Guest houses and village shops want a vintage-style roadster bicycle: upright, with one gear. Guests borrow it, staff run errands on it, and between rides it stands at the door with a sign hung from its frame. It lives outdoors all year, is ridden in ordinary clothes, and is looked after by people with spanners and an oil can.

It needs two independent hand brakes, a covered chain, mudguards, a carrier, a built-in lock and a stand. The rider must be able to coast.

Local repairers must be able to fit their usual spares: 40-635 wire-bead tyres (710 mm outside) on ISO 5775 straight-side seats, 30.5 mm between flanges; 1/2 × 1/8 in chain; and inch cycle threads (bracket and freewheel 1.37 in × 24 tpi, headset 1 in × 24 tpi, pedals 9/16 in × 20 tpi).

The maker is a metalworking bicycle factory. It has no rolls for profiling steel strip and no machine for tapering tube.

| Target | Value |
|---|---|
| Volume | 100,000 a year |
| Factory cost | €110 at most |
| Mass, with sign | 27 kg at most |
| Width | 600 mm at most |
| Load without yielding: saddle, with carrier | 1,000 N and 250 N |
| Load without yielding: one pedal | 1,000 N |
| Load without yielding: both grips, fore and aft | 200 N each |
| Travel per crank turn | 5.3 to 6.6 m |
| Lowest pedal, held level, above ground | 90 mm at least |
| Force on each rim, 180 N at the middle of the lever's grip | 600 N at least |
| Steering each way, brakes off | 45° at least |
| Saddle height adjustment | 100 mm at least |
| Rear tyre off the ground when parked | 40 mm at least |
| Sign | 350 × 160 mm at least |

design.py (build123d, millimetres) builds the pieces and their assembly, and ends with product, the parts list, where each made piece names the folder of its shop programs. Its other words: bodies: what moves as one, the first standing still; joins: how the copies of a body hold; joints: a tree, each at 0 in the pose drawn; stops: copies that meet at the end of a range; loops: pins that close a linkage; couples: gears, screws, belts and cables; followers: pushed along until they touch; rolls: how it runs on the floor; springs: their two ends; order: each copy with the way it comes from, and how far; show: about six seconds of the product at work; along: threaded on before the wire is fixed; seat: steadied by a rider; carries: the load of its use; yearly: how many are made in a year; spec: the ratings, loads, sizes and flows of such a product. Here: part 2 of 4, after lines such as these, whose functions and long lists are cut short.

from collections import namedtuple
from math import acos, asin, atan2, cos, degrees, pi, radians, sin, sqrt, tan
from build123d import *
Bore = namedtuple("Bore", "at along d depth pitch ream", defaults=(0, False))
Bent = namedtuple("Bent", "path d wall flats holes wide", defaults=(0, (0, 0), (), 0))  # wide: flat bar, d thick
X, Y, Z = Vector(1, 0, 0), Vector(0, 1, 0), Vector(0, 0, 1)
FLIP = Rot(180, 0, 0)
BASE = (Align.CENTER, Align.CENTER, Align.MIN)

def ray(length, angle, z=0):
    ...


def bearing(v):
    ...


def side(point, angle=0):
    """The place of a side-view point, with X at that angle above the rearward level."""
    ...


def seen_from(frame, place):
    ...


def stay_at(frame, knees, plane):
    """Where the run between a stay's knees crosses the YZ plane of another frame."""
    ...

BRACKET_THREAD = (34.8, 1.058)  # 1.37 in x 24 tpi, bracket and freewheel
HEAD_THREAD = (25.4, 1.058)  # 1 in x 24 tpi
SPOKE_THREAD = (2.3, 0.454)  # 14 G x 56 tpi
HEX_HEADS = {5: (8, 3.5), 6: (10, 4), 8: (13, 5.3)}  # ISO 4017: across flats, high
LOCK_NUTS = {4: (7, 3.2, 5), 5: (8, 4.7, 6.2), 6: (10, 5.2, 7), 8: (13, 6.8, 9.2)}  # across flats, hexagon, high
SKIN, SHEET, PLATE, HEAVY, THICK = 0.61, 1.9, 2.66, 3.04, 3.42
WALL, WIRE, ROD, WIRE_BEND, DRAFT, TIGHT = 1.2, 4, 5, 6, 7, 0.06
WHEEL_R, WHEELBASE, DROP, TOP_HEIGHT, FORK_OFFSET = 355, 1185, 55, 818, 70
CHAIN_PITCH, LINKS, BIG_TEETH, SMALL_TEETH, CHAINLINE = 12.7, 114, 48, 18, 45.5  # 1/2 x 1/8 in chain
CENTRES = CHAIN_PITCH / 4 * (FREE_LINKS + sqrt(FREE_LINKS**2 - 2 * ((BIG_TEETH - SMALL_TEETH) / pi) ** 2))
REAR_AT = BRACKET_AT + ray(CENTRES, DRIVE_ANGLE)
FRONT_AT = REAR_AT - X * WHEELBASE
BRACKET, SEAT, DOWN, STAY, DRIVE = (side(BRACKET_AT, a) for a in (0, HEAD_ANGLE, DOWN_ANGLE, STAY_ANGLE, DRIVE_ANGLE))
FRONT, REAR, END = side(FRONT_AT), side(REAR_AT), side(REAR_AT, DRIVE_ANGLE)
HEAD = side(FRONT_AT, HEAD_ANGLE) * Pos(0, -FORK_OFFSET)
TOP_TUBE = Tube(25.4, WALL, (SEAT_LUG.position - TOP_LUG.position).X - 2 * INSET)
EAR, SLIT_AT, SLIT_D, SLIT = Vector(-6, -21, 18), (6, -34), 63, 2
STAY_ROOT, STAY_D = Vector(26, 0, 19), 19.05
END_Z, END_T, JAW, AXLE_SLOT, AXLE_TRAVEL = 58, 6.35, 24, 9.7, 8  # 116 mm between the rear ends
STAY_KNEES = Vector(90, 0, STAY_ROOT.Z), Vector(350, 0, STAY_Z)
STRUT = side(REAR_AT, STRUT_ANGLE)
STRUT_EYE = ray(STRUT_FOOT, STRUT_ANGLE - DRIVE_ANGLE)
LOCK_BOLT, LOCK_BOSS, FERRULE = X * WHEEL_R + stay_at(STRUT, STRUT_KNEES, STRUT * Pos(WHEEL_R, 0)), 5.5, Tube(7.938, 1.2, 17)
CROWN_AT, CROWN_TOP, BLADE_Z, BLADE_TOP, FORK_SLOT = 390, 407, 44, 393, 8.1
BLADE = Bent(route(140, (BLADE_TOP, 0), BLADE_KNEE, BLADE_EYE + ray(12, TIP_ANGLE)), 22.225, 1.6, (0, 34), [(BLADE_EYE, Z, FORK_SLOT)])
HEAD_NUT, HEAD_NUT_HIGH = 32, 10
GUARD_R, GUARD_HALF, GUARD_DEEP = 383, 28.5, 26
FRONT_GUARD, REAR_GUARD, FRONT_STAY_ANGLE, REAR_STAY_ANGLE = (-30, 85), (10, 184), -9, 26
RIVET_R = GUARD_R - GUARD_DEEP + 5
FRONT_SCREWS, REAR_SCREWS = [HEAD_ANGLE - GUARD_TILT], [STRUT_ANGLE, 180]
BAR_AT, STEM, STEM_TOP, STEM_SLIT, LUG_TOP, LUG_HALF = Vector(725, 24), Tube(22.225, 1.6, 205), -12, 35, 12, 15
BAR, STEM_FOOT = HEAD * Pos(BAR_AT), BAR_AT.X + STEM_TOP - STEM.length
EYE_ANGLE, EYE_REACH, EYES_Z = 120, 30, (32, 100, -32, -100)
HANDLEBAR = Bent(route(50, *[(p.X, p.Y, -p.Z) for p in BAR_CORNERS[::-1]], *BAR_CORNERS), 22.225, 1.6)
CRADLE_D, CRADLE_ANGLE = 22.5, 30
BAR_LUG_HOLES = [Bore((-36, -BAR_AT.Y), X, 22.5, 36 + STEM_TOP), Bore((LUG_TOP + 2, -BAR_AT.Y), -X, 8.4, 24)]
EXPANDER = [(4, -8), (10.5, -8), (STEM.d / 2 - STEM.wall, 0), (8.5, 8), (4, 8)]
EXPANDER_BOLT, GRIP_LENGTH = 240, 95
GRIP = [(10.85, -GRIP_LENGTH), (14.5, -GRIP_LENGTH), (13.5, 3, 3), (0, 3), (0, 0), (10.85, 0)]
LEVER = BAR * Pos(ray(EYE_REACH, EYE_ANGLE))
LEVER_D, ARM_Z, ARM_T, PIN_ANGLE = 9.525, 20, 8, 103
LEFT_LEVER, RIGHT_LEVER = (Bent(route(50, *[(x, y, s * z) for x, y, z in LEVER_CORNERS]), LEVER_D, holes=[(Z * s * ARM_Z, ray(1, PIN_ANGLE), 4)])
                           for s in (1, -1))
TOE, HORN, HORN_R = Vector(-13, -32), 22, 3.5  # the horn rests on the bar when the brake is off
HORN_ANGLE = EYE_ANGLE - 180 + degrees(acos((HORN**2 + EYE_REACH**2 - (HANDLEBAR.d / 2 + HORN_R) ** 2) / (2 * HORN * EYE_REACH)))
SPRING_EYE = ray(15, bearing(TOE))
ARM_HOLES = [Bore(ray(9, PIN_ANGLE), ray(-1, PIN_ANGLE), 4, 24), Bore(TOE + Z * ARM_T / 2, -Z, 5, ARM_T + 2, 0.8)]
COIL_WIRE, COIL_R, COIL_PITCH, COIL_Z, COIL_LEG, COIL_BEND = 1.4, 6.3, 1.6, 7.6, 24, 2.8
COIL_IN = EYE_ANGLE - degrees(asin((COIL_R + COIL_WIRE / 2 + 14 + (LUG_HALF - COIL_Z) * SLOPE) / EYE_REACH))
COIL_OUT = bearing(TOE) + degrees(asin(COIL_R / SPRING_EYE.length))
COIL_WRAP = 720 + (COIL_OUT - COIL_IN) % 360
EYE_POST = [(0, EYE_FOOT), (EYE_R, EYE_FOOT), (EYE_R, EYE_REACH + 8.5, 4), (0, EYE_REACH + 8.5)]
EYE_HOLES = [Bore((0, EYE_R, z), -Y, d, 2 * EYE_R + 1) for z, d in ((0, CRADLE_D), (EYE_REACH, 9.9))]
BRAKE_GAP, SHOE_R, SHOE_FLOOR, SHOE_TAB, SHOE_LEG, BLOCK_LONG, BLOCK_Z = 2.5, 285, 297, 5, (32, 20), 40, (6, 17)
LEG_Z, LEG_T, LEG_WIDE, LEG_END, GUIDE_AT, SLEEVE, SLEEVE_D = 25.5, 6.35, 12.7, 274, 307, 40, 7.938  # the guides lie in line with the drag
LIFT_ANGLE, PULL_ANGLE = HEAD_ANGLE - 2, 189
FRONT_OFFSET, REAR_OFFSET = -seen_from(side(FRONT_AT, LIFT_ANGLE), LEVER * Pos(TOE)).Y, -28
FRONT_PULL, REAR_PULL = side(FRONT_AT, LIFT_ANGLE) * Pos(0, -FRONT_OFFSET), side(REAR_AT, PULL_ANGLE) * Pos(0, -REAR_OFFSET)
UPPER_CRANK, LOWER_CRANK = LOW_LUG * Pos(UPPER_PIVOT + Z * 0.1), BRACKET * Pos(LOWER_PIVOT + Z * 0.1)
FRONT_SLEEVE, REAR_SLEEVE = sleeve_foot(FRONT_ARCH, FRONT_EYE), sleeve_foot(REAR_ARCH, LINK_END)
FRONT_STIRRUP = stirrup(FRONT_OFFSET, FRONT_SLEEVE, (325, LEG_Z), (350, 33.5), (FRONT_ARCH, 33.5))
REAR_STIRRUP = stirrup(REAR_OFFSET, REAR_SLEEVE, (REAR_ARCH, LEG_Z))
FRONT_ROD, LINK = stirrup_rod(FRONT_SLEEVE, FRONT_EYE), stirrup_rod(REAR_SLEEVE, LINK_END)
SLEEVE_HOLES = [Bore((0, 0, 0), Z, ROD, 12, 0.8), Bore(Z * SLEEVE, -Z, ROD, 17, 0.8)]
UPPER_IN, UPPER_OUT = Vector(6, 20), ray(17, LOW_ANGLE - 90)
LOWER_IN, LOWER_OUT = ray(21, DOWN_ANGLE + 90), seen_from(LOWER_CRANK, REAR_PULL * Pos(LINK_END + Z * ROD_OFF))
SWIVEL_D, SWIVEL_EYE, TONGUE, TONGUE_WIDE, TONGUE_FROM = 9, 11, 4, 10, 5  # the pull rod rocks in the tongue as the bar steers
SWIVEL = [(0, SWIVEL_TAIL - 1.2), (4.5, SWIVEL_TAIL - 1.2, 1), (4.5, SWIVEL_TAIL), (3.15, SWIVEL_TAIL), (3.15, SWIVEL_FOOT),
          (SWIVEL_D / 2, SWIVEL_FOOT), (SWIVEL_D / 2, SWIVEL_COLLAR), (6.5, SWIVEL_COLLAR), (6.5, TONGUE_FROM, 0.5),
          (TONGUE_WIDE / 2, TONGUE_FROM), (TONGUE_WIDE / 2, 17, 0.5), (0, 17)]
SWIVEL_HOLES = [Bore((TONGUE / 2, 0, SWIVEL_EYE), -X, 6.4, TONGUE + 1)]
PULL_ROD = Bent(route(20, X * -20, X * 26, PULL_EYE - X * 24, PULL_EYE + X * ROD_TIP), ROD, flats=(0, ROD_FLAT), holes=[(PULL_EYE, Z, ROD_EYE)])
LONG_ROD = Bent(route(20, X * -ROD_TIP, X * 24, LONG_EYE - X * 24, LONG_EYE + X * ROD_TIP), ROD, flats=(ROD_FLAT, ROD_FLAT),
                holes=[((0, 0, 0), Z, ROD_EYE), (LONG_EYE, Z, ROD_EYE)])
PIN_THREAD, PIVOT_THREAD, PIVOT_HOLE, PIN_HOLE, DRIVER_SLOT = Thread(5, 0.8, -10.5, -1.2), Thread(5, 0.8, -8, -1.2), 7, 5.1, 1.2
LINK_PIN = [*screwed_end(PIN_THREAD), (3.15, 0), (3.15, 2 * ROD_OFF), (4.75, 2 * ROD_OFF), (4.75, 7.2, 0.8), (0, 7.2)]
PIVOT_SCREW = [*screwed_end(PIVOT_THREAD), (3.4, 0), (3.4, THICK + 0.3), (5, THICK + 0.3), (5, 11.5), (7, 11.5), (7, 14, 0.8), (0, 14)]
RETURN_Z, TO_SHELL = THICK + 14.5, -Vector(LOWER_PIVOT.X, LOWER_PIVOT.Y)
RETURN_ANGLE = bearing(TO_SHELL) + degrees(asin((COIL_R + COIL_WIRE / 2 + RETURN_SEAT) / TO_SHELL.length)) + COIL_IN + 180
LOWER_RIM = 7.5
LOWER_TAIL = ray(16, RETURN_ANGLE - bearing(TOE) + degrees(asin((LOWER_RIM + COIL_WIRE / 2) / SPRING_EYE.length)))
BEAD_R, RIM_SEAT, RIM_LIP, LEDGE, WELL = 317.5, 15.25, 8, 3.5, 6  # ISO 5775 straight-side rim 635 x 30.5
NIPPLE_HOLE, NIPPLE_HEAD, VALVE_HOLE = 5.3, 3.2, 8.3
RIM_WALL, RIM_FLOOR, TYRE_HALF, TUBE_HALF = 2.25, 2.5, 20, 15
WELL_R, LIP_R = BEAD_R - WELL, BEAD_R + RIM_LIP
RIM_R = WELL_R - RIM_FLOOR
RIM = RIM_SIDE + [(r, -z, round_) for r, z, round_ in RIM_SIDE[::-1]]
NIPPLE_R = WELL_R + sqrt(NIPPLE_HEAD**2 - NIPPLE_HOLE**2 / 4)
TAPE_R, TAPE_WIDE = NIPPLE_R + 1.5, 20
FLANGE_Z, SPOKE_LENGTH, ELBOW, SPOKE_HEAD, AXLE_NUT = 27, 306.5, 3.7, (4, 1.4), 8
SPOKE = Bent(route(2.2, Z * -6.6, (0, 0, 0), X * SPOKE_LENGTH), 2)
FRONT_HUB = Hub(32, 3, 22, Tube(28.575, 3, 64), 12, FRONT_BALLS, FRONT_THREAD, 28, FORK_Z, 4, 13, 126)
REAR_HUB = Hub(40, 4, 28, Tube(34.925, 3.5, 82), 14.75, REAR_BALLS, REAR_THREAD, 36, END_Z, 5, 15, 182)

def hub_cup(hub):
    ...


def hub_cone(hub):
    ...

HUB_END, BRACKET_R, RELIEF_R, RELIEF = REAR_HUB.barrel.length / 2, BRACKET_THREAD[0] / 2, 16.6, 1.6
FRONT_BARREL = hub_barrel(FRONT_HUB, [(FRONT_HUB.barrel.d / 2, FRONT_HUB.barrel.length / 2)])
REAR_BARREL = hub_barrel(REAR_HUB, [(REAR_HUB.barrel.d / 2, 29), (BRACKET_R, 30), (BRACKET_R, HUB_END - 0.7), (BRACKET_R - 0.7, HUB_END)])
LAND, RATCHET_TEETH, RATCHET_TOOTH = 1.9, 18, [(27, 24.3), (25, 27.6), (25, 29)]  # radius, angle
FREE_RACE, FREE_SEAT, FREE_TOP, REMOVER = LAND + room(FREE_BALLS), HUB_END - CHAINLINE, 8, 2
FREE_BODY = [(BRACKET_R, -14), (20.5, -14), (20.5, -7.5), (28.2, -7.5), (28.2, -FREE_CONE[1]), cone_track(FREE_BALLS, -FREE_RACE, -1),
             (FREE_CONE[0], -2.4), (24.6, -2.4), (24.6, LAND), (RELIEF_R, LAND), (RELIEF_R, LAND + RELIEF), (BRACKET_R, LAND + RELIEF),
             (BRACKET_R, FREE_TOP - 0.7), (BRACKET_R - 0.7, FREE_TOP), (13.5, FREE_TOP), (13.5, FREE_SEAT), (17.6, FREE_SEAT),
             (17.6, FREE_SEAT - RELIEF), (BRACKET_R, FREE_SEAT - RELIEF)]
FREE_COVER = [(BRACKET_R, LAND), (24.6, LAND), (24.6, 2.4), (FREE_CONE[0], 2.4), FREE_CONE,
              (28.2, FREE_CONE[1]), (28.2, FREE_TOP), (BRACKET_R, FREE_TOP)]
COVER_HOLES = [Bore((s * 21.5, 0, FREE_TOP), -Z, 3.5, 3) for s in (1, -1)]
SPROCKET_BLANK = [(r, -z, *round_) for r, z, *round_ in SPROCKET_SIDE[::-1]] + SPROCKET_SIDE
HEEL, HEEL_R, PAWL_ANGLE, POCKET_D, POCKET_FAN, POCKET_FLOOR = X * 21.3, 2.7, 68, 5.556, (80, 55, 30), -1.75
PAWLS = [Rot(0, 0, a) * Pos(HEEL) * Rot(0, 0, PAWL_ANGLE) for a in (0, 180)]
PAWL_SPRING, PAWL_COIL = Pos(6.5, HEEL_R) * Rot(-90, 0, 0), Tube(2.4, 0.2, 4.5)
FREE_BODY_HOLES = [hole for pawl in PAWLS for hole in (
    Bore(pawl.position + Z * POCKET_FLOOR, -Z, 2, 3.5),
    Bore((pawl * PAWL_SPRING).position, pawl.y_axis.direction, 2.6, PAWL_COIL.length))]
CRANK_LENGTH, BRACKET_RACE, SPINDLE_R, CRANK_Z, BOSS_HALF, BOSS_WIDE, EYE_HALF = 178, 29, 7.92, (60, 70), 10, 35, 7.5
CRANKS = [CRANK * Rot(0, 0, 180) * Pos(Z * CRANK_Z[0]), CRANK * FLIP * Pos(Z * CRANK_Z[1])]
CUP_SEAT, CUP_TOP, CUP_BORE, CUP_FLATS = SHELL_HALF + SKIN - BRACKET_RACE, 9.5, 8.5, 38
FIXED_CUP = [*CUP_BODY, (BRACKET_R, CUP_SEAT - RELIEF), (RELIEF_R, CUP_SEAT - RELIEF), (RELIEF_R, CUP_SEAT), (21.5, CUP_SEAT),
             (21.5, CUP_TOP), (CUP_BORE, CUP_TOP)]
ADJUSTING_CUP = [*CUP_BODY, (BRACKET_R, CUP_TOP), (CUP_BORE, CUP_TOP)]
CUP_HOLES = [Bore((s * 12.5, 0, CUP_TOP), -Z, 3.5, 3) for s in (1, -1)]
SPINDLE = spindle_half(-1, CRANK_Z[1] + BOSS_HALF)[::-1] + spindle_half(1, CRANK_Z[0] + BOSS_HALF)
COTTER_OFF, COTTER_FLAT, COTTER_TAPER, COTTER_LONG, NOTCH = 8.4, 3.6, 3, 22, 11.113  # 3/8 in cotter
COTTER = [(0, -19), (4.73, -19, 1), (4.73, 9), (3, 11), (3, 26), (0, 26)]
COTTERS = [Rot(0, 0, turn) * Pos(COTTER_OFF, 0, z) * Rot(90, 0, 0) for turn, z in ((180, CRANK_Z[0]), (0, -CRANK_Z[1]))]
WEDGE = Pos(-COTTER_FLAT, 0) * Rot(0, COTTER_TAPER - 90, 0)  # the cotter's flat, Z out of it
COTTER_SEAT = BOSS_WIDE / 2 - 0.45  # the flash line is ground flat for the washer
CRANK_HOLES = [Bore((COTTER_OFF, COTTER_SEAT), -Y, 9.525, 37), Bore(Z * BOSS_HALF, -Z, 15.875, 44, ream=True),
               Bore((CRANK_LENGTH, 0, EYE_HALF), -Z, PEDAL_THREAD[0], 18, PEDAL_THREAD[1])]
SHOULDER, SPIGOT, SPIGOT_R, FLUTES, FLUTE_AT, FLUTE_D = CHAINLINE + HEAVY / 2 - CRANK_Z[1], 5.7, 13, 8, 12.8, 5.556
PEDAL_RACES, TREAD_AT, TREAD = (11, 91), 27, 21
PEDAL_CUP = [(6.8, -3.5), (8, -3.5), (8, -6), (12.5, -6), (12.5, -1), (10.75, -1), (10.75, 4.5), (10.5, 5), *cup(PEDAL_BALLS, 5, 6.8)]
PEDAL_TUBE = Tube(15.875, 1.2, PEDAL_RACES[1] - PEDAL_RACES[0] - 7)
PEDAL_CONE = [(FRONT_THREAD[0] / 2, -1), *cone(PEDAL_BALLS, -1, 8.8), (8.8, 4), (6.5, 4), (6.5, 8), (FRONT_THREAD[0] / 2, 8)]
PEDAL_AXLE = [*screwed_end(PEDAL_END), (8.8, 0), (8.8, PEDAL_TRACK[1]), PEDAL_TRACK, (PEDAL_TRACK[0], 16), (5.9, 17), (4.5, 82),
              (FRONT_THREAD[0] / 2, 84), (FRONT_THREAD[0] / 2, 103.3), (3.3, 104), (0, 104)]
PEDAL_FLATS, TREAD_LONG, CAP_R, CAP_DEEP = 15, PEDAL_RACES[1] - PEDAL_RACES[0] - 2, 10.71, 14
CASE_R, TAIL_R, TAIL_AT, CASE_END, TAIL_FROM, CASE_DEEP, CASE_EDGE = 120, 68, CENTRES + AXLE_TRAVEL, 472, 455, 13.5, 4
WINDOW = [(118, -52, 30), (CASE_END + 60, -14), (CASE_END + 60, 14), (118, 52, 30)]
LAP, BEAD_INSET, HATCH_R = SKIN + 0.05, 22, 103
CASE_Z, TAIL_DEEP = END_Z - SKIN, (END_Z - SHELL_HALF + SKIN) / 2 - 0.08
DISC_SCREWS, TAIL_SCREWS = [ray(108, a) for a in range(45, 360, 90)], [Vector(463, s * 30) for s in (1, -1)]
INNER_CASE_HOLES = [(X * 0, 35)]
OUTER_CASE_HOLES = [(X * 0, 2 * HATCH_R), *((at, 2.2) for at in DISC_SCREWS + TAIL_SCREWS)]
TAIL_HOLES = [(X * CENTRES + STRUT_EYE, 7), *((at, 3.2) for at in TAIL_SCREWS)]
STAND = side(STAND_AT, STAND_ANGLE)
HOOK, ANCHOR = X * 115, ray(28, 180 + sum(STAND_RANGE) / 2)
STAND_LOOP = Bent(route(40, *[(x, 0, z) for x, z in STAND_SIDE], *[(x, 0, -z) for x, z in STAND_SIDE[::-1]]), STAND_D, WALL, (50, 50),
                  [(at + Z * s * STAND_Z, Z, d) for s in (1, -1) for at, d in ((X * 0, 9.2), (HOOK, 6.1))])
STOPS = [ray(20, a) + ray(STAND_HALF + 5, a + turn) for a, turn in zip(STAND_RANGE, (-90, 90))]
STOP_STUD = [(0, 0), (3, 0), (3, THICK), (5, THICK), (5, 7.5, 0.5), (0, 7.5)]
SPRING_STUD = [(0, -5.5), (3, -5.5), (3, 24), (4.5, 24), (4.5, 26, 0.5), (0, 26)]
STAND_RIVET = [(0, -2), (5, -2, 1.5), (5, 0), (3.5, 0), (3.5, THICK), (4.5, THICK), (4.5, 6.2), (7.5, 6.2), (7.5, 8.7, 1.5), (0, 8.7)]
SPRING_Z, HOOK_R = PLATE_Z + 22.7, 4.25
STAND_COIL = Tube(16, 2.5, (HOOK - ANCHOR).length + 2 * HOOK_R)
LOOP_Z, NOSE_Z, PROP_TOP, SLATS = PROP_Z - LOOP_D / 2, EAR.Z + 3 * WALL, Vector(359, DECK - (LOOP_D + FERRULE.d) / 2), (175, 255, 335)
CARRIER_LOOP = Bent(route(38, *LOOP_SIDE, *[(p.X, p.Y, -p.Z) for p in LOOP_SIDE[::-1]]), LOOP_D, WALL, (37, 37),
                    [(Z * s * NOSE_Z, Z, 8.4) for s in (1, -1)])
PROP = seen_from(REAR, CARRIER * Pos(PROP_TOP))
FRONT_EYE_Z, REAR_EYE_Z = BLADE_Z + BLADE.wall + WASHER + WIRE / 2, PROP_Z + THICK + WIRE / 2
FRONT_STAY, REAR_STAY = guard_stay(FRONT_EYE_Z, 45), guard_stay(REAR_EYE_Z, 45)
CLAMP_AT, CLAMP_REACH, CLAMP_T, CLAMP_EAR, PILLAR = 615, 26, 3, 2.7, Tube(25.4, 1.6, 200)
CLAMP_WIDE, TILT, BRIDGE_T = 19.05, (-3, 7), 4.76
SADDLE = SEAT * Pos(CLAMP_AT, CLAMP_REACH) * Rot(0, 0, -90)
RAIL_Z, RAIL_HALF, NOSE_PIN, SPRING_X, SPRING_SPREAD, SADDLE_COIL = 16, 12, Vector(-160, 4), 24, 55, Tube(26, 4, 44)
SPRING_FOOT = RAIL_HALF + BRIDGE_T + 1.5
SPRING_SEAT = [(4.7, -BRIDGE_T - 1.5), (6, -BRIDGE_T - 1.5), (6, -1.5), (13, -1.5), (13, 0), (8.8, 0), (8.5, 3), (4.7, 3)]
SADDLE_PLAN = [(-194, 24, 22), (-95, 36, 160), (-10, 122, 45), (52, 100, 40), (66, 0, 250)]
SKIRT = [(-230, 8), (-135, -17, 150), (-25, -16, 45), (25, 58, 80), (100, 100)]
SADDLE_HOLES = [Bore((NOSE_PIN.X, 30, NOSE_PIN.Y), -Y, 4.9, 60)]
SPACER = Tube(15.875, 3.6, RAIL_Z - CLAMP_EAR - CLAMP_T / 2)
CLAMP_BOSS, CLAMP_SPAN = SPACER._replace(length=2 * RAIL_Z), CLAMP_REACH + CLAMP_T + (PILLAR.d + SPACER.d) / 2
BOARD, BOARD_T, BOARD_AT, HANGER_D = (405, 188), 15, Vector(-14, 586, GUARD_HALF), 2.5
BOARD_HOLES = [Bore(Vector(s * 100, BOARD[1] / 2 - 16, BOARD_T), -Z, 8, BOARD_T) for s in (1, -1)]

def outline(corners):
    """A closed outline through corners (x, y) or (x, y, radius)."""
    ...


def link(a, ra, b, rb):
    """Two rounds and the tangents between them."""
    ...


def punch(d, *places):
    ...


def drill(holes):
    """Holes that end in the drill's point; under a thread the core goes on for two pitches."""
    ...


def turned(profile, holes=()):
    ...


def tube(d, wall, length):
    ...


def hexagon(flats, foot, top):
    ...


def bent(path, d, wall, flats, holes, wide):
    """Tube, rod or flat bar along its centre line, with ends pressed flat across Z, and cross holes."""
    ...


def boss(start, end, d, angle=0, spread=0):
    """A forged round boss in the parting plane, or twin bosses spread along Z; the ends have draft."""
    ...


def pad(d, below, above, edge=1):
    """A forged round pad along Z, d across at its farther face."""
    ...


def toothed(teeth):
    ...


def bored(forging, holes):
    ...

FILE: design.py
def make_lamp_bracket():
    with BuildPart() as part:
        with BuildSketch() as blank:
            Circle(18)
            SlotCenterPoint((0, 26), (0, 50), 12.5)
            fillet(blank.vertices().filter_by_position(Axis.Y, 10, 20), 4)
            punch(25.6, (0, 0))
            punch(5.3, (0, 49))
        extrude(amount=THICK)
    return part.part


def make_head_locknut():
    return nut(HEAD_THREAD[0], HEAD_NUT, HEAD_NUT_HIGH)

def make_stem():
    with BuildPart() as part:
        add(tube(*STEM))
        Box(SLIT, STEM.d, STEM_SLIT, align=BASE, mode=Mode.SUBTRACT)
    return part.part


def make_expander_cone():
    return turned(EXPANDER)


def make_expander_bolt():
    return bolt(8, EXPANDER_BOLT)


def forge_handlebar_lug():
    with BuildPart() as part:
        with BuildSketch():  # the nose that the levers' ends run against
            add(link((0, 0), 9, ray(EYE_REACH, EYE_ANGLE + 4), 6.5))
        extrude(amount=6, both=True, taper=DRAFT)
        add([pad(28, LUG_HALF, LUG_HALF), Pos(0, -BAR_AT.Y) * boss(-36, LUG_TOP + 2, 28)])
    return part.part


def make_handlebar_lug():
    with BuildPart() as part:
        add(forge_handlebar_lug())
        split(bisect_by=Plane.YZ.offset(LUG_TOP), keep=Keep.BOTTOM)
        with BuildSketch():
            SlotCenterPoint(ray(20, CRADLE_ANGLE), (0, 0), CRADLE_D)
        extrude(amount=LUG_HALF, both=True, mode=Mode.SUBTRACT)
        drill(BAR_LUG_HOLES)
    return part.part


def make_handlebar():
    return bent(*HANDLEBAR)


def make_grip():
    return turned(GRIP)


# Brakes

def make_left_brake_lever():
    return bent(*LEFT_LEVER)


def make_right_brake_lever():
    return bent(*RIGHT_LEVER)


def sinter_lever_arm():
    with BuildPart() as part:
        with BuildSketch() as arm:
            add([link((0, 0), 9, TOE, 6), link((0, 0), 6, ray(HORN, HORN_ANGLE), HORN_R)])
            fillet(arm.vertices().sort_by_distance(ray(9, HORN_ANGLE))[:2], 2)
            punch(9.7, (0, 0))
            punch(1.8, SPRING_EYE)
        extrude(amount=ARM_T / 2, both=True)
    return part.part


def make_lever_arm():
    return bored(sinter_lever_arm(), ARM_HOLES)


def make_lever_eye():
    return turned(EYE_POST, EYE_HOLES)


def make_left_lever_spring():
    """One leg bears under the handlebar lug, the other hooks into the lever's arm."""
    top = COIL_Z + COIL_PITCH * COIL_WRAP / 360
    start, end = ray(COIL_R, COIL_IN - 90, COIL_Z), ray(COIL_R, COIL_OUT - 90, top)
    with BuildPart() as part:
        with Locations(Z * (COIL_Z - 0.75)):
            add(tube(2 * COIL_R + 1.5, 1.5, top - COIL_Z + 1.5))
        add(bent(*Bent(Edge.make_line(start - ray(COIL_LEG, COIL_IN), start), COIL_WIRE)))
        add(bent(*Bent(hook_leg(end), COIL_WIRE)))
    return part.part


def hook_leg(start):
    with BuildLine() as line:
        FilletPolyline(start, SPRING_EYE + Z * start.Z, SPRING_EYE + Z * (ARM_Z + 2), radius=COIL_BEND)
    return line.wire()


def make_right_lever_spring():
    return mirror(make_left_lever_spring(), Plane.XY)


def make_front_stirrup():
    return bent(*FRONT_STIRRUP)


def make_rear_stirrup():
    return bent(*REAR_STIRRUP)


def make_adjusting_sleeve():
    return bored(hexagon(SLEEVE_D, 0, SLEEVE), SLEEVE_HOLES)


def make_front_brake_rod():
    return bent(*FRONT_ROD)


def make_rear_pull_rod():
    return bent(*PULL_ROD)


def make_long_brake_rod():
    return bent(*LONG_ROD)


def make_rear_brake_link():
    return bent(*LINK)


def make_upper_bell_crank():
    with BuildPart() as part:
        with BuildSketch():
            add([link((0, 0), 10, UPPER_IN, 9), link((0, 0), 9, UPPER_OUT, 6.2)])
            punch(PIVOT_HOLE, (0, 0))
            punch(SWIVEL_D + 0.2, UPPER_IN)
            punch(PIN_HOLE, UPPER_OUT)
        extrude(amount=THICK)
    return part.part


def make_lower_bell_crank():
    with BuildPart() as part:
        with BuildSketch():
            add(outline([(0, 0), LOWER_TAIL, LOWER_IN, LOWER_OUT]))
            offset(amount=LOWER_RIM)
            punch(PIVOT_HOLE, (0, 0))
            punch(PIN_HOLE, LOWER_IN, LOWER_OUT)
        extrude(amount=THICK)
    return part.part


def tongued(profile):
    with BuildPart() as part:
        add(turned(profile, SWIVEL_HOLES))
        with Locations(Z * TONGUE_FROM), GridLocations(TONGUE + TONGUE_WIDE, 1, 2, 1):
            Box(TONGUE_WIDE, TONGUE_WIDE, 2 * TONGUE_WIDE, align=BASE, mode=Mode.SUBTRACT)
    return part.part


def make_swivel():
    return tongued(SWIVEL)


def slotted(profile):
    with BuildPart() as part:
        add(turned(profile))
        with Locations(Z * profile[-1][1]):
            Box(20, DRIVER_SLOT, 2 * DRIVER_SLOT, mode=Mode.SUBTRACT)
    return part.part


def make_link_pin():
    return slotted(LINK_PIN)

def make_pivot_screw():
    return slotted(PIVOT_SCREW)


def make_brake_shoe():
    """Its floor's top lies on XY, X from the wheel's middle to the stirrup; two tabs grip the block and take its drag."""
    wall, half = LEG_Z - LEG_T / 2, BLOCK_LONG / 2
    with BuildPart() as part:
        with BuildSketch(Plane.YZ.offset(BLOCK_Z[0])):
            add(outline([(-half - SHEET, SHOE_TAB), (-half - SHEET, -SHEET, 2 * SHEET), (half + SHEET, -SHEET, 2 * SHEET), (half + SHEET, SHOE_TAB),
                         (half, SHOE_TAB), (half, 0, SHEET), (-half, 0, SHEET), (-half, SHOE_TAB)]))
        extrude(amount=BLOCK_Z[1] - BLOCK_Z[0])
        with BuildSketch(Plane.XZ):
            add(outline([(BLOCK_Z[1], -SHEET), (wall - SHEET, -SHEET, SHEET), (wall - SHEET, -SHOE_LEG[1]), (wall, -SHOE_LEG[1]),
                         (wall, 0, 2 * SHEET), (BLOCK_Z[1], 0)]))
        extrude(amount=SHOE_LEG[0] / 2, both=True)
        drill([Bore((wall, 0, SHOE_R - SHOE_FLOOR), -X, 5.3, SHEET)])
    return part.part

def make_brake_block():
    half = BLOCK_LONG / 2 + 0.5  # squeezed between the shoe's tabs
    with BuildPart() as part:
        with BuildSketch(Plane.YZ.offset(BLOCK_Z[0])):
            add(outline([(-half, 0, 2), (half, 0, 2), (half, 20), (-half, 20)]))
            with Locations((0, -SHOE_FLOOR - BRAKE_GAP)):
                Circle(RIM_R, mode=Mode.INTERSECT)
        extrude(amount=BLOCK_Z[1] - BLOCK_Z[0])
    return part.part


def guide(stay, d):
    """A plate notched for the stirrup's leg, and for the tube that it is welded to."""
    y, z, inner, back, horn = abs(stay.Y), stay.Z, LEG_Z - LEG_T / 2, 33.5, d / 2 + 4.2
    with BuildPart() as part:
        with BuildSketch():
            add(outline([(inner, -12, 1.5), (back, -12, 4), (back, y - horn, 2), (z, y - horn, 1.5),
                         (z, y + horn, 1.5), (z - 10, y + horn, 6), (inner, y, 6)]))
            punch(d, (z, y))
            with Locations((inner, 0)):
                Rectangle(2 * LEG_T + 1.2, LEG_WIDE + 1.2, mode=Mode.SUBTRACT)
        extrude(amount=HEAVY / 2, both=True)
    return part.part


def make_front_brake_guide():
    return guide(stay_at(HEAD, (Z * BLADE_Z, Vector(BLADE_TOP, 0, BLADE_Z)), FRONT_PULL * Pos(GUIDE_AT, 0)), BLADE.d + 0.3)


def make_rear_brake_guide():
    return guide(stay_at(STAY, STAY_KNEES, REAR_PULL * Pos(GUIDE_AT, 0)), STAY_D + 0.9)


# Wheels

def rim(hub):
    """The beads drop into the well while the tyre is fitted."""
    with BuildPart() as part:
        add(turned(RIM))
        with PolarLocations(WELL_R, hub.spokes, 180 / hub.spokes):
            Cylinder(NIPPLE_HOLE / 2, 6, rotation=(0, 90, 0), mode=Mode.SUBTRACT)
        with Locations(X * -WELL_R):
            Cylinder(VALVE_HOLE / 2, 6, rotation=(0, 90, 0), mode=Mode.SUBTRACT)
    return part.part


def make_front_rim():
    return rim(FRONT_HUB)


def make_rear_rim():
    return rim(REAR_HUB)


def flange(hub):
    with BuildPart() as part:
        with BuildSketch():
            Circle(hub.circle + 4.5)
            punch(hub.barrel.d + 0.15, (0, 0))
            with PolarLocations(hub.circle, hub.spokes // 2, 180 / hub.spokes):
                Circle(1.35, mode=Mode.SUBTRACT)
        extrude(amount=PLATE)
    return part.part


def make_front_flange():
    return flange(FRONT_HUB)


def make_rear_flange():
    return flange(REAR_HUB)


def make_front_hub_barrel():
    return turned(FRONT_BARREL)


def make_rear_hub_barrel():
    return turned(REAR_BARREL)


def make_front_cup():
    return turned(hub_cup(FRONT_HUB))


def make_rear_cup():
    return turned(hub_cup(REAR_HUB))


def spanner_cone(profile):
    (r, foot), (_, top) = profile[-3:-1]
    with BuildPart() as part:
        add([turned([*profile[:-3], (profile[0][0], foot)]), hexagon(2 * r, foot, top)])
        Hole(profile[0][0])
    return part.part


def make_front_cone():
    return spanner_cone(hub_cone(FRONT_HUB))


def make_rear_cone():
    return spanner_cone(hub_cone(REAR_HUB))


def axle(hub):
    with BuildPart() as part:
        Cylinder(hub.thread[0] / 2, hub.axle)
        chamfer(part.edges().filter_by(GeomType.CIRCLE), 0.6)
    return part.part


def make_front_axle():
    return axle(FRONT_HUB)


def make_rear_axle():
    return axle(REAR_HUB)


def make_spoke():
    with BuildPart() as part:
        add(bent(*SPOKE))
        with Locations(SPOKE.path @ 0):
            Cylinder(SPOKE_HEAD[0] / 2, SPOKE_HEAD[1], align=BASE)
        with BuildSketch(Plane.YZ.offset(SPOKE_LENGTH)):
            Circle(SPOKE_THREAD[0] / 2)
        extrude(amount=-14)
    return part.part


def lacing(hub):
    """The places of each spoke and its nipple: left and right in turn, leading outside the flange and trailing inside."""
    for k in range(hub.spokes):
        hand, lead, angle = (1, -1)[k % 2], (1, -1)[k // 2 % 2], 360 * (k + 0.5) / hub.spokes
        hole, seat = ray(hub.circle, angle + lead * hub.cross * 720 / hub.spokes, hand * FLANGE_Z), ray(NIPPLE_R, angle)
        way = (seat - hole - Z * hand * lead * ELBOW).normalized()
        out = (Z - way * way.Z).normalized() * hand * lead
        yield Location(Plane(seat - way * (seat - hole).dot(way), way, out)), Location(Plane(seat, out, way))


def make_nipple():
    with BuildPart() as part:
        Sphere(NIPPLE_HEAD)
        split(bisect_by=Plane.XY.offset(0.5), keep=Keep.BOTTOM)
        with Locations(Z * -7):
            Cylinder(2, 12)
        Hole(SPOKE_THREAD[0] / 2)
    return part.part


def make_tyre():
    centre, lip, seat = WHEEL_R - TYRE_HALF, LIP_R, RIM_SEAT
    with BuildPart() as part:
        with BuildSketch(Plane.XZ):
            with Locations((centre, 0)):
                Circle(TYRE_HALF)
            split(bisect_by=Plane.YZ.offset(lip))
            Polygon((BEAD_R, -seat), (lip, -seat), (lip, seat), (BEAD_R, seat), align=None)
            with Locations((BEAD_R, 0)):
                Rectangle(24, 22, mode=Mode.SUBTRACT)
            punch(2 * TUBE_HALF, (centre + 1, 0))
            with Locations((centre, 0)), PolarLocations(TYRE_HALF, 4, -45, 120):
                Rectangle(2.4, 1.5, mode=Mode.SUBTRACT)
        revolve(axis=Axis.Z)
    return part.part


def make_rim_tape():
    with BuildPart() as part:
        with Locations(Z * -TAPE_WIDE / 2):
            add(tube(2 * TAPE_R, 1, TAPE_WIDE))
        drill([Bore(X * -WELL_R, -X, VALVE_HOLE, 6)])
    return part.part


def make_inner_tube():
    centre = WHEEL_R - TYRE_HALF + 1
    with BuildPart() as part:
        with BuildSketch(Plane.XZ):
            with Locations((centre, 0)):
                Circle(TUBE_HALF)
            with Locations((TAPE_R, 0)):
                Rectangle(centre - TAPE_R, TAPE_WIDE, align=(Align.MIN, Align.CENTER))
        revolve(axis=Axis.Z)
        with BuildSketch(Plane.YZ.offset(-centre)):  # valve
            Circle(3.9)
        extrude(amount=45)
    return part.part


# Freewheel

def make_freewheel_body():
    with BuildPart() as part:
        add(turned(FREE_BODY))
        with BuildSketch(Plane.XY.offset(POCKET_FLOOR)):
            with PolarLocations(0, len(PAWLS)):
                for angle in POCKET_FAN:
                    add(link(HEEL, POCKET_D / 2, HEEL + ray(16, angle), POCKET_D / 2))
        extrude(amount=FREE_TOP, mode=Mode.SUBTRACT)
        with Locations(Z * FREE_TOP):  # notches for the remover
            Box(POCKET_D, 3 * BRACKET_R, 2 * REMOVER, mode=Mode.SUBTRACT)
        drill(FREE_BODY_HOLES)
    return part.part


def ratchet():
    return [ray(r, angle + 360 * k / RATCHET_TEETH) for k in range(RATCHET_TEETH) for r, angle in RATCHET_TOOTH]


def make_sprocket():
    with BuildPart() as part:
        add(turned(SPROCKET_BLANK))
        with BuildSketch():
            add(toothed(SMALL_TEETH))
            Polygon(*ratchet(), align=None, mode=Mode.SUBTRACT)
        extrude(amount=FREE_TOP, both=True, mode=Mode.INTERSECT)
    return part.part


def make_freewheel_cover():
    return turned(FREE_COVER, COVER_HOLES)


def make_pawl():
    with BuildPart() as part:
        with BuildSketch():
            with BuildLine():
                heel = CenterArc((0, 0), HEEL_R, 90, 200)
                Polyline(heel @ 1, (11.4, 1.3), (11.1, HEEL_R), heel @ 0)
            make_face()
            punch(2.2, (0, 0))
        extrude(amount=THICK / 2, both=True)
    return part.part


def make_pawl_spring():
    return tube(*PAWL_COIL)


# Bottom bracket, cranks and chain

def make_spindle():
    with BuildPart() as part:
        add(turned(SPINDLE))
        with Locations(*[cotter * WEDGE * FLIP for cotter in COTTERS]):
            Box(20, NOTCH, 10, align=BASE, mode=Mode.SUBTRACT)
    return part.part


def with_flats(profile, across):
    with BuildPart() as part:
        add(turned(profile))
        Box(across, 2 * across, 2 * part.part.bounding_box().size.Z, mode=Mode.INTERSECT)
    return part.part


def make_fixed_cup():
    return with_flats(FIXED_CUP, CUP_FLATS)


def make_adjusting_cup():
    return turned(ADJUSTING_CUP, CUP_HOLES)


def make_lockring():
    with BuildPart() as part:
        with BuildSketch():
            Circle(23.5)
            punch(BRACKET_THREAD[0], (0, 0))
            punch(5.5, *[ray(24, a) for a in (0, 120, 240)])
        extrude(amount=THICK)
    return part.part


def forge_crank(spigot=0):
    with BuildPart() as part:
        with BuildSketch():
            with Locations((3, 0)):
                RectangleRounded(BOSS_WIDE + 6, BOSS_WIDE, 11)
        extrude(amount=BOSS_HALF, both=True, taper=DRAFT)
        for x, wide, thick in ((15, 12.5, 7.5), (CRANK_LENGTH, 8.5, 6)):
            with BuildSketch(Plane.YZ.offset(x)):
                Ellipse(wide, thick)
        loft()
        with Locations((CRANK_LENGTH, 0)):
            add(pad(24, EYE_HALF, EYE_HALF, 1.5))
        if spigot:
            add(pad(27.5, spigot + 1 - SHOULDER, 3))
    return part.part


def crank(spigot=0):
    with BuildPart() as part:
        add(forge_crank(spigot))
        Box(3 * CRANK_LENGTH, 2 * COTTER_SEAT, CRANK_LENGTH, mode=Mode.INTERSECT)
        drill(CRANK_HOLES)
    return part.part


def make_left_crank():
    return crank()


def fluted(play=0):
    with BuildSketch() as sketch:
        Circle(SPIGOT_R + play)
        punch(FLUTE_D - 2 * play, *[ray(FLUTE_AT, 360 * k / FLUTES) for k in range(FLUTES)])
    return sketch.sketch


def spigot_crank(length):
    with BuildPart() as part:
        add(crank(SPIGOT))
        split(bisect_by=Plane.XY.offset(SHOULDER))
        with BuildSketch(Plane.XY.offset(SHOULDER)):
            add(fluted())
            punch(CRANK_HOLES[1].d, (0, 0))
        extrude(amount=-length)
    return part.part


def make_right_crank():
    with BuildPart() as part:
        add(spigot_crank(HEAVY))
        with Locations(Z * (SHOULDER - HEAVY - 1.5)):  # the spigot's end, swaged over the chainwheel
            add(tube(2 * SPIGOT_R + 2, SPIGOT_R + 1 - CRANK_HOLES[1].d / 2, 1.5))
    return part.part


def make_cotter():
    with BuildPart() as part:
        add(turned(COTTER))
        with Locations(WEDGE):
            Box(COTTER_LONG, 12, 3, align=BASE, mode=Mode.SUBTRACT)
    return part.part


def make_chainwheel():
    with BuildPart() as part:
        with BuildSketch():
            add(toothed(BIG_TEETH))
            add(fluted(0.05), mode=Mode.SUBTRACT)
            with PolarLocations(56, 5):
                Circle(25, mode=Mode.SUBTRACT)
        extrude(amount=HEAVY / 2, both=True)
    return part.part


def make_chain():
    big, small = (CHAIN_PITCH / 2 / sin(pi / n) for n in (BIG_TEETH, SMALL_TEETH))
    leave = degrees(acos((big - small) / CENTRES))
    on_big, on_small = (180 - leave) * BIG_TEETH / 360, leave * SMALL_TEETH / 360
    a, b = ray(big, leave), X * CENTRES + ray(small, leave)
    upper = [ray(big, 180 - 360 * k / BIG_TEETH) if k <= on_big
             else X * CENTRES + ray(small, 360 * (LINKS / 2 - k) / SMALL_TEETH) if LINKS / 2 - k <= on_small
             else a + (b - a) * ((k - on_big) / (LINKS / 2 - on_big - on_small)) for k in range(LINKS // 2 + 1)]
    with BuildPart() as part:
        with BuildSketch(Plane.XY.offset(1.8), Plane.XY.offset(-3.8)):
            add(link((0, 0), big + 4.2, X * CENTRES, small + 4.2))
            add(link((0, 0), big - 4.2, X * CENTRES, small - 4.2), mode=Mode.SUBTRACT)
        extrude(amount=2)
        with Locations(*upper, *[(p.X, -p.Y) for p in upper[1:-1]]):
            Cylinder(7.75 / 2, 3.6)
    return part.part


# Pedals

def make_right_pedal_axle():
    return with_flats(PEDAL_AXLE, PEDAL_FLATS)


def make_left_pedal_axle():
    """It differs only by its left-hand thread."""
    return make_right_pedal_axle()


def make_pedal_cup():
    return turned(PEDAL_CUP)


def make_pedal_cone():
    return spanner_cone(PEDAL_CONE)


def make_pedal_tube():
    return tube(*PEDAL_TUBE)


def make_pedal_plate():
    with BuildPart() as part:
        with BuildSketch():
            add([link((0, 0), 15, (s * TREAD_AT, 0), 8) for s in (1, -1)])
            punch(21.7, (0, 0))
            punch(6.4, (TREAD_AT, 0), (-TREAD_AT, 0))
        extrude(amount=SHEET)
    return part.part


def make_pedal_rubber():
    with BuildPart() as part:
        with BuildSketch():
            RectangleRounded(TREAD, TREAD, 2.5)
            punch(6.2, (0, 0))
            with PolarLocations(TREAD / 2, 4), GridLocations(1, 5, 1, 3):
                Circle(1.2, mode=Mode.SUBTRACT)
        extrude(amount=TREAD_LONG / 2, both=True)
    return part.part


def cap_form(skin, deep=CAP_DEEP):
    return turned([(0, CAP_DEEP - deep), (CAP_R + skin, CAP_DEEP - deep), (CAP_R + skin, CAP_DEEP + skin, 3 + skin), (0, CAP_DEEP + skin)])


def make_pedal_cap():
    with BuildPart() as part:
        add(cap_form(SKIN))
        add(cap_form(0), mode=Mode.SUBTRACT)
    return part.part


# Mudguards and chain case

def guard_section(skin, edge):
    """The guard's outside less skin, from the radius edge to its flat ridge."""
    half = [(-5, GUARD_HALF), (GUARD_R - 10, GUARD_HALF, 11), (GUARD_R, 12, 22)]
    with BuildSketch(Plane.XZ) as section:
        add(outline([(r, -z, *round_) for r, z, *round_ in half] + half[::-1]))
        if skin:
            offset(amount=-skin)
        split(bisect_by=Plane.YZ.offset(edge))
    return section.sketch


def guard_holes(screws, stay):
    return [*(Bore(ray(GUARD_R + 1, a), ray(-1, a), 5.3, 3) for a in screws),
            *(Bore(ray(RIVET_R, stay, s * GUARD_HALF), Z * -s, 3.1, 3) for s in (1, -1))]


def mudguard(span, screws, stay):
    with BuildPart() as part:
        section = guard_section(0, GUARD_R - GUARD_DEEP) - guard_section(SKIN, 0)
        revolve(Rot(0, 0, span[0]) * section, Axis.Z, span[1] - span[0])
        drill(guard_holes(screws, stay))
    return part.part


def make_front_mudguard():
    return mudguard(FRONT_GUARD, FRONT_SCREWS, FRONT_STAY_ANGLE)


def make_rear_mudguard():
    return mudguard(REAR_GUARD, REAR_SCREWS, REAR_STAY_ANGLE)


def make_front_guard_stay():
    return bent(*FRONT_STAY)


def make_rear_guard_stay():
    return bent(*REAR_STAY)

def case_form(lap, skin, deep, window=True):
    """A solid pan, its floor on XY: lap larger than the inner half, less skin all round."""
    with BuildPart() as part:
        with BuildSketch(Plane.XY.offset(skin)):
            add(link((0, 0), CASE_R + lap - skin, X * TAIL_AT, TAIL_R + lap - skin))
            if window:
                add(Face(outline([(x, y, *(r or [8])) for x, y, *r in WINDOW]).wire().offset_2d(1 + skin - lap)), mode=Mode.SUBTRACT)
        extrude(amount=deep - skin)
        fillet(part.edges().group_by(Axis.Z)[0], CASE_EDGE - skin)
        if window:
            bead = Pos(Z * -3.5) * link((0, 0), CASE_R - BEAD_INSET, X * TAIL_AT, TAIL_R - BEAD_INSET).wire()
            add(bent(*Bent(bead, 10 + 2 * skin)), mode=Mode.SUBTRACT)
    return part.part


def case_half(lap, holes):
    with BuildPart() as part:
        add(case_form(lap, 0, CASE_DEEP))
        add(case_form(lap, SKIN, CASE_DEEP), mode=Mode.SUBTRACT)
        split(bisect_by=Plane.YZ.offset(CASE_END), keep=Keep.BOTTOM)
        for at, d in holes:
            with Locations(at):
                Hole(d / 2)
    return part.part


def make_inner_case_half():
    return case_half(0, INNER_CASE_HOLES)


def make_outer_case_half():
    return case_half(LAP, OUTER_CASE_HOLES)

def make_case_tail_half():
    with BuildPart() as part:
        add(case_form(2 * LAP, 0, TAIL_DEEP, False))
        add(case_form(2 * LAP, SKIN, TAIL_DEEP, False), mode=Mode.SUBTRACT)
        split(bisect_by=Plane.YZ.offset(TAIL_FROM))
        with BuildSketch():
            SlotCenterPoint((TAIL_FROM, 0), (TAIL_AT, 0), 44)
            for at, d in TAIL_HOLES:
                with Locations(at):
                    Circle(d / 2)
        extrude(amount=SKIN, mode=Mode.SUBTRACT)
    return part.part


def make_case_disc():
    with BuildPart() as part:
        with BuildSketch():
            Circle(HATCH_R + 10)
            punch(36, (0, 0))
            punch(3.2, *DISC_SCREWS)
        extrude(amount=SKIN)
    return part.part


# Stand and carrier

def make_stand_loop():
    return bent(*STAND_LOOP)


def make_stand_plate():
    pivot, anchor, *stops = (seen_from(END, STAND * Pos(p)) for p in (X * 0, ANCHOR, *STOPS))
    with BuildPart() as part:
        with BuildSketch():
            add(outline([(-12, -70, 8), (26, -62, 20), (54, -36, 12), (54, -18, 8), (JAW - 0.5, -16, 3), (JAW - 0.5, 14, 6),
                         (-14, 46, 8), (-28, 34, 7), (-12, 12, 8)]))
            with Locations((-JAW, 0)):
                SlotCenterToCenter(2 * (JAW + AXLE_TRAVEL), AXLE_SLOT, mode=Mode.SUBTRACT)
            punch(6.4, STRUT_EYE)
            punch(7.1, pivot)
            punch(6.1, anchor, *stops)
        extrude(amount=THICK)
    return part.part


def make_stand_rivet():
    return turned(STAND_RIVET)


def make_stop_stud():
    return turned(STOP_STUD)


def make_spring_stud():
    return turned(SPRING_STUD)


def make_stand_spring():
    return bored(tube(*STAND_COIL), [Bore((0, -8, z), Y, 6.1, 16) for z in (HOOK_R, STAND_COIL.length - HOOK_R)])


def make_carrier_loop():
    return bent(*CARRIER_LOOP)


def make_carrier_slat():
    with BuildPart() as part:
        with BuildSketch():
            RectangleRounded(20, 2 * LOOP_Z + 8, 3)
        extrude(amount=HEAVY)
    return part.part


def make_carrier_leg():
    with BuildPart() as part:
        with BuildSketch():
            add(link((0, 0), 10, X * PROP.length, 7.5))
            punch(AXLE_SLOT, (0, 0))
            punch(5.3, X * PROP.length)
        extrude(amount=THICK)
    return part.part


# Saddle

def make_seat_pillar():
    return tube(*PILLAR)


def saddle_clamp():
    r, neck = (PILLAR.d + CLAMP_T) / 2, 1.5 * CLAMP_T
    turn = degrees(acos((CLAMP_EAR + neck) / (r + neck)))
    with BuildLine() as line:
        ear = Line((-10, CLAMP_EAR), (CLAMP_REACH - (r + neck) * sin(radians(turn)), CLAMP_EAR))
        out = JernArc(ear @ 1, X, neck, turn)
        band = JernArc(out @ 1, out % 1, r, -180 - 2 * turn)
        back = JernArc(band @ 1, band % 1, neck, turn)
        Line(back @ 1, (-10, -CLAMP_EAR))
    return Bent(line.wire(), CLAMP_T, holes=[((0, s * CLAMP_EAR), Y, 8.4) for s in (1, -1)], wide=CLAMP_WIDE)


def make_saddle_clamp():
    return bent(*saddle_clamp())


def make_clamp_boss():
    return tube(*CLAMP_BOSS)


def make_clamp_spacer():
    return tube(*SPACER)


def make_saddle_rail():
    with BuildPart() as part:
        with BuildSketch():
            add(link((0, 0), RAIL_HALF, NOSE_PIN, 6.5))
            add(outline([(0, -RAIL_HALF), (CLAMP_SPAN + 10, -17, 8), (CLAMP_SPAN + 10, RAIL_HALF, 8), (0, RAIL_HALF)]))
            SlotArc(Edge.make_three_point_arc(*(ray(CLAMP_SPAN, -a) for a in (TILT[1], 0, TILT[0]))), 8.4, mode=Mode.SUBTRACT)
            punch(8.4, (0, 0))
            punch(5.4, NOSE_PIN)
        extrude(amount=PLATE)
    return part.part


def make_saddle_bridge():
    with BuildPart() as part:
        with BuildSketch():
            SlotCenterToCenter(2 * SPRING_SPREAD, 30, rotation=90)
            punch(12.2, (0, SPRING_SPREAD), (0, -SPRING_SPREAD))
        extrude(amount=BRIDGE_T)
    return part.part


def make_spring_seat():
    return turned(SPRING_SEAT)


def make_saddle_spring():
    return tube(*SADDLE_COIL)


def saddle_form(skin):
    """The top's outside less skin, Z up: hollow along its length, crowned across it."""
    with BuildPart() as part:
        with BuildSketch(Plane.XY.offset(-25)):
            add(outline([*[(x, -y, r) for x, y, r in SADDLE_PLAN], *SADDLE_PLAN[-2::-1]]))
            if skin:
                offset(amount=-skin)
        extrude(amount=130, taper=2)
        with Locations((-360, 0, 1000)):
            Torus(1295, 300 - skin, rotation=(90, 0, 0), mode=Mode.INTERSECT)
        fillet(part.faces().filter_by(GeomType.TORUS).edges(), 13 - skin)
    return part.part


def under_skirt():
    with BuildPart() as part:
        with BuildSketch(Plane.XZ):
            add(outline([(SKIRT[0][0], -50), (SKIRT[-1][0], -50), *SKIRT[::-1]]))
        extrude(amount=160, both=True)
    return part.part


def saddle_hollow():
    """The room under the top, less the nose ribs and the ribbed bosses that seat the springs."""
    seat = SPRING_FOOT + SADDLE_COIL.length
    with BuildPart() as part:
        add(saddle_form(3))
        with BuildSketch(Plane.XY.offset(NOSE_PIN.Y - 8)):
            with Locations(*[(NOSE_PIN.X, s * (RAIL_Z - 1.5)) for s in (1, -1)]):
                Rectangle(20, 2.2)
        extrude(amount=40, taper=-0.6, mode=Mode.SUBTRACT)
        for y in (SPRING_SPREAD, -SPRING_SPREAD):
            for z, reach in ((seat - 5, 8.7), (seat, SADDLE_COIL.d / 2)):
                with BuildSketch(Plane((SPRING_X, y, z))), PolarLocations(reach, 4):
                    Rectangle(reach - 3, 2.2, align=(Align.MAX, Align.CENTER))
                extrude(amount=35, taper=-0.6, mode=Mode.SUBTRACT)
            with Locations((SPRING_X, y, seat - 14)):
                add(turned([(1.7, 0), (4.25, 0), (4.7, 45), (1.25, 45)]), mode=Mode.SUBTRACT)
    return part.part


def make_saddle_top():
    with BuildPart() as part:
        add(saddle_form(0))
        add([saddle_hollow(), under_skirt()], mode=Mode.SUBTRACT)
        drill(SADDLE_HOLES)
    return part.part


# Sign

def make_sign_board():
    with BuildPart() as part:
        Box(*BOARD, BOARD_T, align=BASE)
        drill(BOARD_HOLES)
    return part.part


def hanger():
    """Wound over the top tube at its origin, and through the board's hole."""
    r, hole = (TOP_TUBE.d + HANGER_D) / 2, BOARD_HOLES[0]
    low = BOARD_AT.Y + hole.at.Y + (hole.d - HANGER_D) / 2 - TOP_HEIGHT
    back, front = BOARD_AT.Z - 4, BOARD_AT.Z + BOARD_T + 4
    with BuildLine() as line:
        eye = CenterArc((0, 0), r, 270, -270)
        FilletPolyline(eye @ 1, (r, -20), (back, low + 30), (back, low), (front, low), (front, low + 17), (back + 3, low + 24), radius=4)
    return Bent(line.wire(), HANGER_D)


def make_sign_wire():
    return bent(*hanger())


# Bought parts

def nut_profile(d, flats, high):
    r, edge = flats / 2, 0.08 * flats
    return [(d / 2, 0), (r, 0), (1.2 * r, edge), (1.2 * r, high - edge), (r, high), (d / 2, high)]


def shank_profile(d, length):
    return [(0, -length), (d / 2 - 0.6, -length), (d / 2, 0.6 - length), (d / 2, 0), (0, 0)]


def nut(d, flats, high):
    with BuildPart() as part:
        add(hexagon(flats, 0, high))
        add(turned(nut_profile(d, flats, high)), mode=Mode.INTERSECT)
    return part.part


def lock_nut(d):
    flats, high, top = LOCK_NUTS[d]
    with BuildPart() as part:
        add([nut(d, flats, high), turned([(d / 2, high), (0.47 * flats, high), (0.4 * flats, top), (d / 2, top)])])
    return part.part


def bolt(d, length):
    with BuildPart() as part:
        add([nut(0, *HEX_HEADS[d]), turned(shank_profile(d, length))])
    return part.part


def screw(d, length, head, high, point=0.5):
    return turned([(0, -length), (max(d / 2 - point, 0.3), -length), (d / 2, point - length), (d / 2, 0),
                   (head / 2, 0), (head / 2, high, high / 2), (0, high)])


def rivet(d, grip):
    r, high = 0.875 * d, 0.6 * d
    return turned([(0, -grip - high), (r, -grip - high, 0.98 * high), (r, -grip), (d / 2, -grip),
                   (d / 2, 0), (r, 0), (r, high, 0.98 * high), (0, high)])


def washer(bore, d, thick):
    return tube(d, (d - bore) / 2, thick)


def pin(d, length):
    return turned([(0, 0), (d / 2, 0), (d / 2, length), (0, length)])


def ball_ring(balls):
    with BuildPart() as part:
        with Locations(Z * -0.25):
            add(tube(2 * balls.r + 0.5, 0.5, 0.5))
        with PolarLocations(balls.r, balls.count):
            Sphere(balls.d / 2)
    return part.part


def make_ring_lock():
    with BuildPart() as part:
        with BuildSketch(Plane.XY.offset(LOCK_BOSS)):
            Circle(52)
            SlotCenterPoint((-30, 0), (0, 0), 66, mode=Mode.SUBTRACT)
        extrude(amount=15)
        fillet(part.edges(), 3)
        with GridLocations(1, 2 * LOCK_BOLT.Z, 1, 2):
            Cylinder(5.5, LOCK_BOSS, align=BASE)
            Cylinder(2.5, 12, align=BASE, mode=Mode.SUBTRACT)
    return part.part


# Assembly

def outward(z):
    """Left and right, Z pointing away from the middle."""
    return [Pos(Z * z), FLIP * Pos(Z * z)]


def pair(z, thick):
    """Left and right, for a plate that keeps its side view."""
    return [Pos(Z * z), Pos(Z * (-z - thick))]


def along(x, way=1):
    """Z along the frame's X."""
    return Pos(X * x) * Rot(0, 90 * way, 0)


def spokes(frame, hub, k):
    return [frame * places[k] for places in lacing(hub)]


HUBS = [(FRONT, FRONT_HUB), (REAR, REAR_HUB)]
FREEWHEEL = END * FLIP * Pos(Z * CHAINLINE)
PEDAL_AXLES = [crank * Pos(CRANK_LENGTH, 0, EYE_HALF) for crank in CRANKS]
PEDAL_ENDS = [pedal * Pos(Z * z) * turn for pedal in PEDAL_AXLES for z, turn in zip(PEDAL_RACES, (FLIP, Pos()))]
TREADS = [pedal * Pos(s * TREAD_AT, 0, sum(PEDAL_RACES) / 2) for pedal in PEDAL_AXLES for s in (1, -1)]
SLEEVES = [FRONT_PULL * Pos(FRONT_SLEEVE) * along(0), REAR_PULL * Pos(REAR_SLEEVE) * along(0)]
RETURN_SPRING = LOWER_CRANK * Pos(Z * RETURN_Z) * Rot(0, 0, RETURN_ANGLE) * FLIP
FERRULES = [STRUT * Pos(WHEEL_R, -FERRULE.length / 2, s * LOCK_BOLT.Z) * Rot(-90, 0, 0) for s in (1, -1)]
SHOES = [wheel * Rot(0, 0, -degrees(asin(off / SHOE_R))) * hand * along(SHOE_FLOOR)
         for wheel, off in ((side(FRONT_AT, LIFT_ANGLE), FRONT_OFFSET), (side(REAR_AT, PULL_ANGLE), REAR_OFFSET)) for hand in (FLIP, Pos())]
SHOE_BOLT = Pos(Z * (SHOE_R - SHOE_FLOOR))
EYES = [BAR * Pos(Z * z) * Rot(0, 0, EYE_ANGLE) for z in EYES_Z]
LINK_PINS = [LEVER * Pos(TOE) * hand for hand in outward(ARM_Z + ARM_T / 2)] + [
    UPPER_CRANK * Pos(UPPER_OUT + Z * THICK), LOWER_CRANK * Pos(LOWER_IN + Z * THICK), LOWER_CRANK * Pos(LOWER_OUT) * FLIP]
STAND_SPRINGS = [STAND * Pos(ANCHOR + Z * s * SPRING_Z) * Rot(0, 0, bearing(HOOK - ANCHOR)) * along(-HOOK_R) * Rot(0, 0, 90)
                 for s in (1, -1)]
UPRIGHT = SADDLE * Rot(-90, 0, 0)
SADDLE_SPRINGS = [UPRIGHT * Pos(SPRING_X, s * SPRING_SPREAD, SPRING_FOOT) for s in (-1, 1)]
GUARD_SCREWS = [side(at, a) * along(GUARD_R - SKIN, -1) for at, angles in ((FRONT_AT, FRONT_SCREWS), (REAR_AT, REAR_SCREWS)) for a in angles]
OUTER_CASE = DRIVE * Pos(Z * -CASE_Z)
FRONT_NUT_Z, REAR_NUT_Z = FRONT_EYE_Z + WIRE / 2, REAR_EYE_Z + WIRE / 2
RIVET_GRIP = 0.4 * WIRE + SKIN

if __name__ == "__main__":
    def each(frame, places, piece):
        return [frame * place * piece for place in places]

    WORLD = Location()
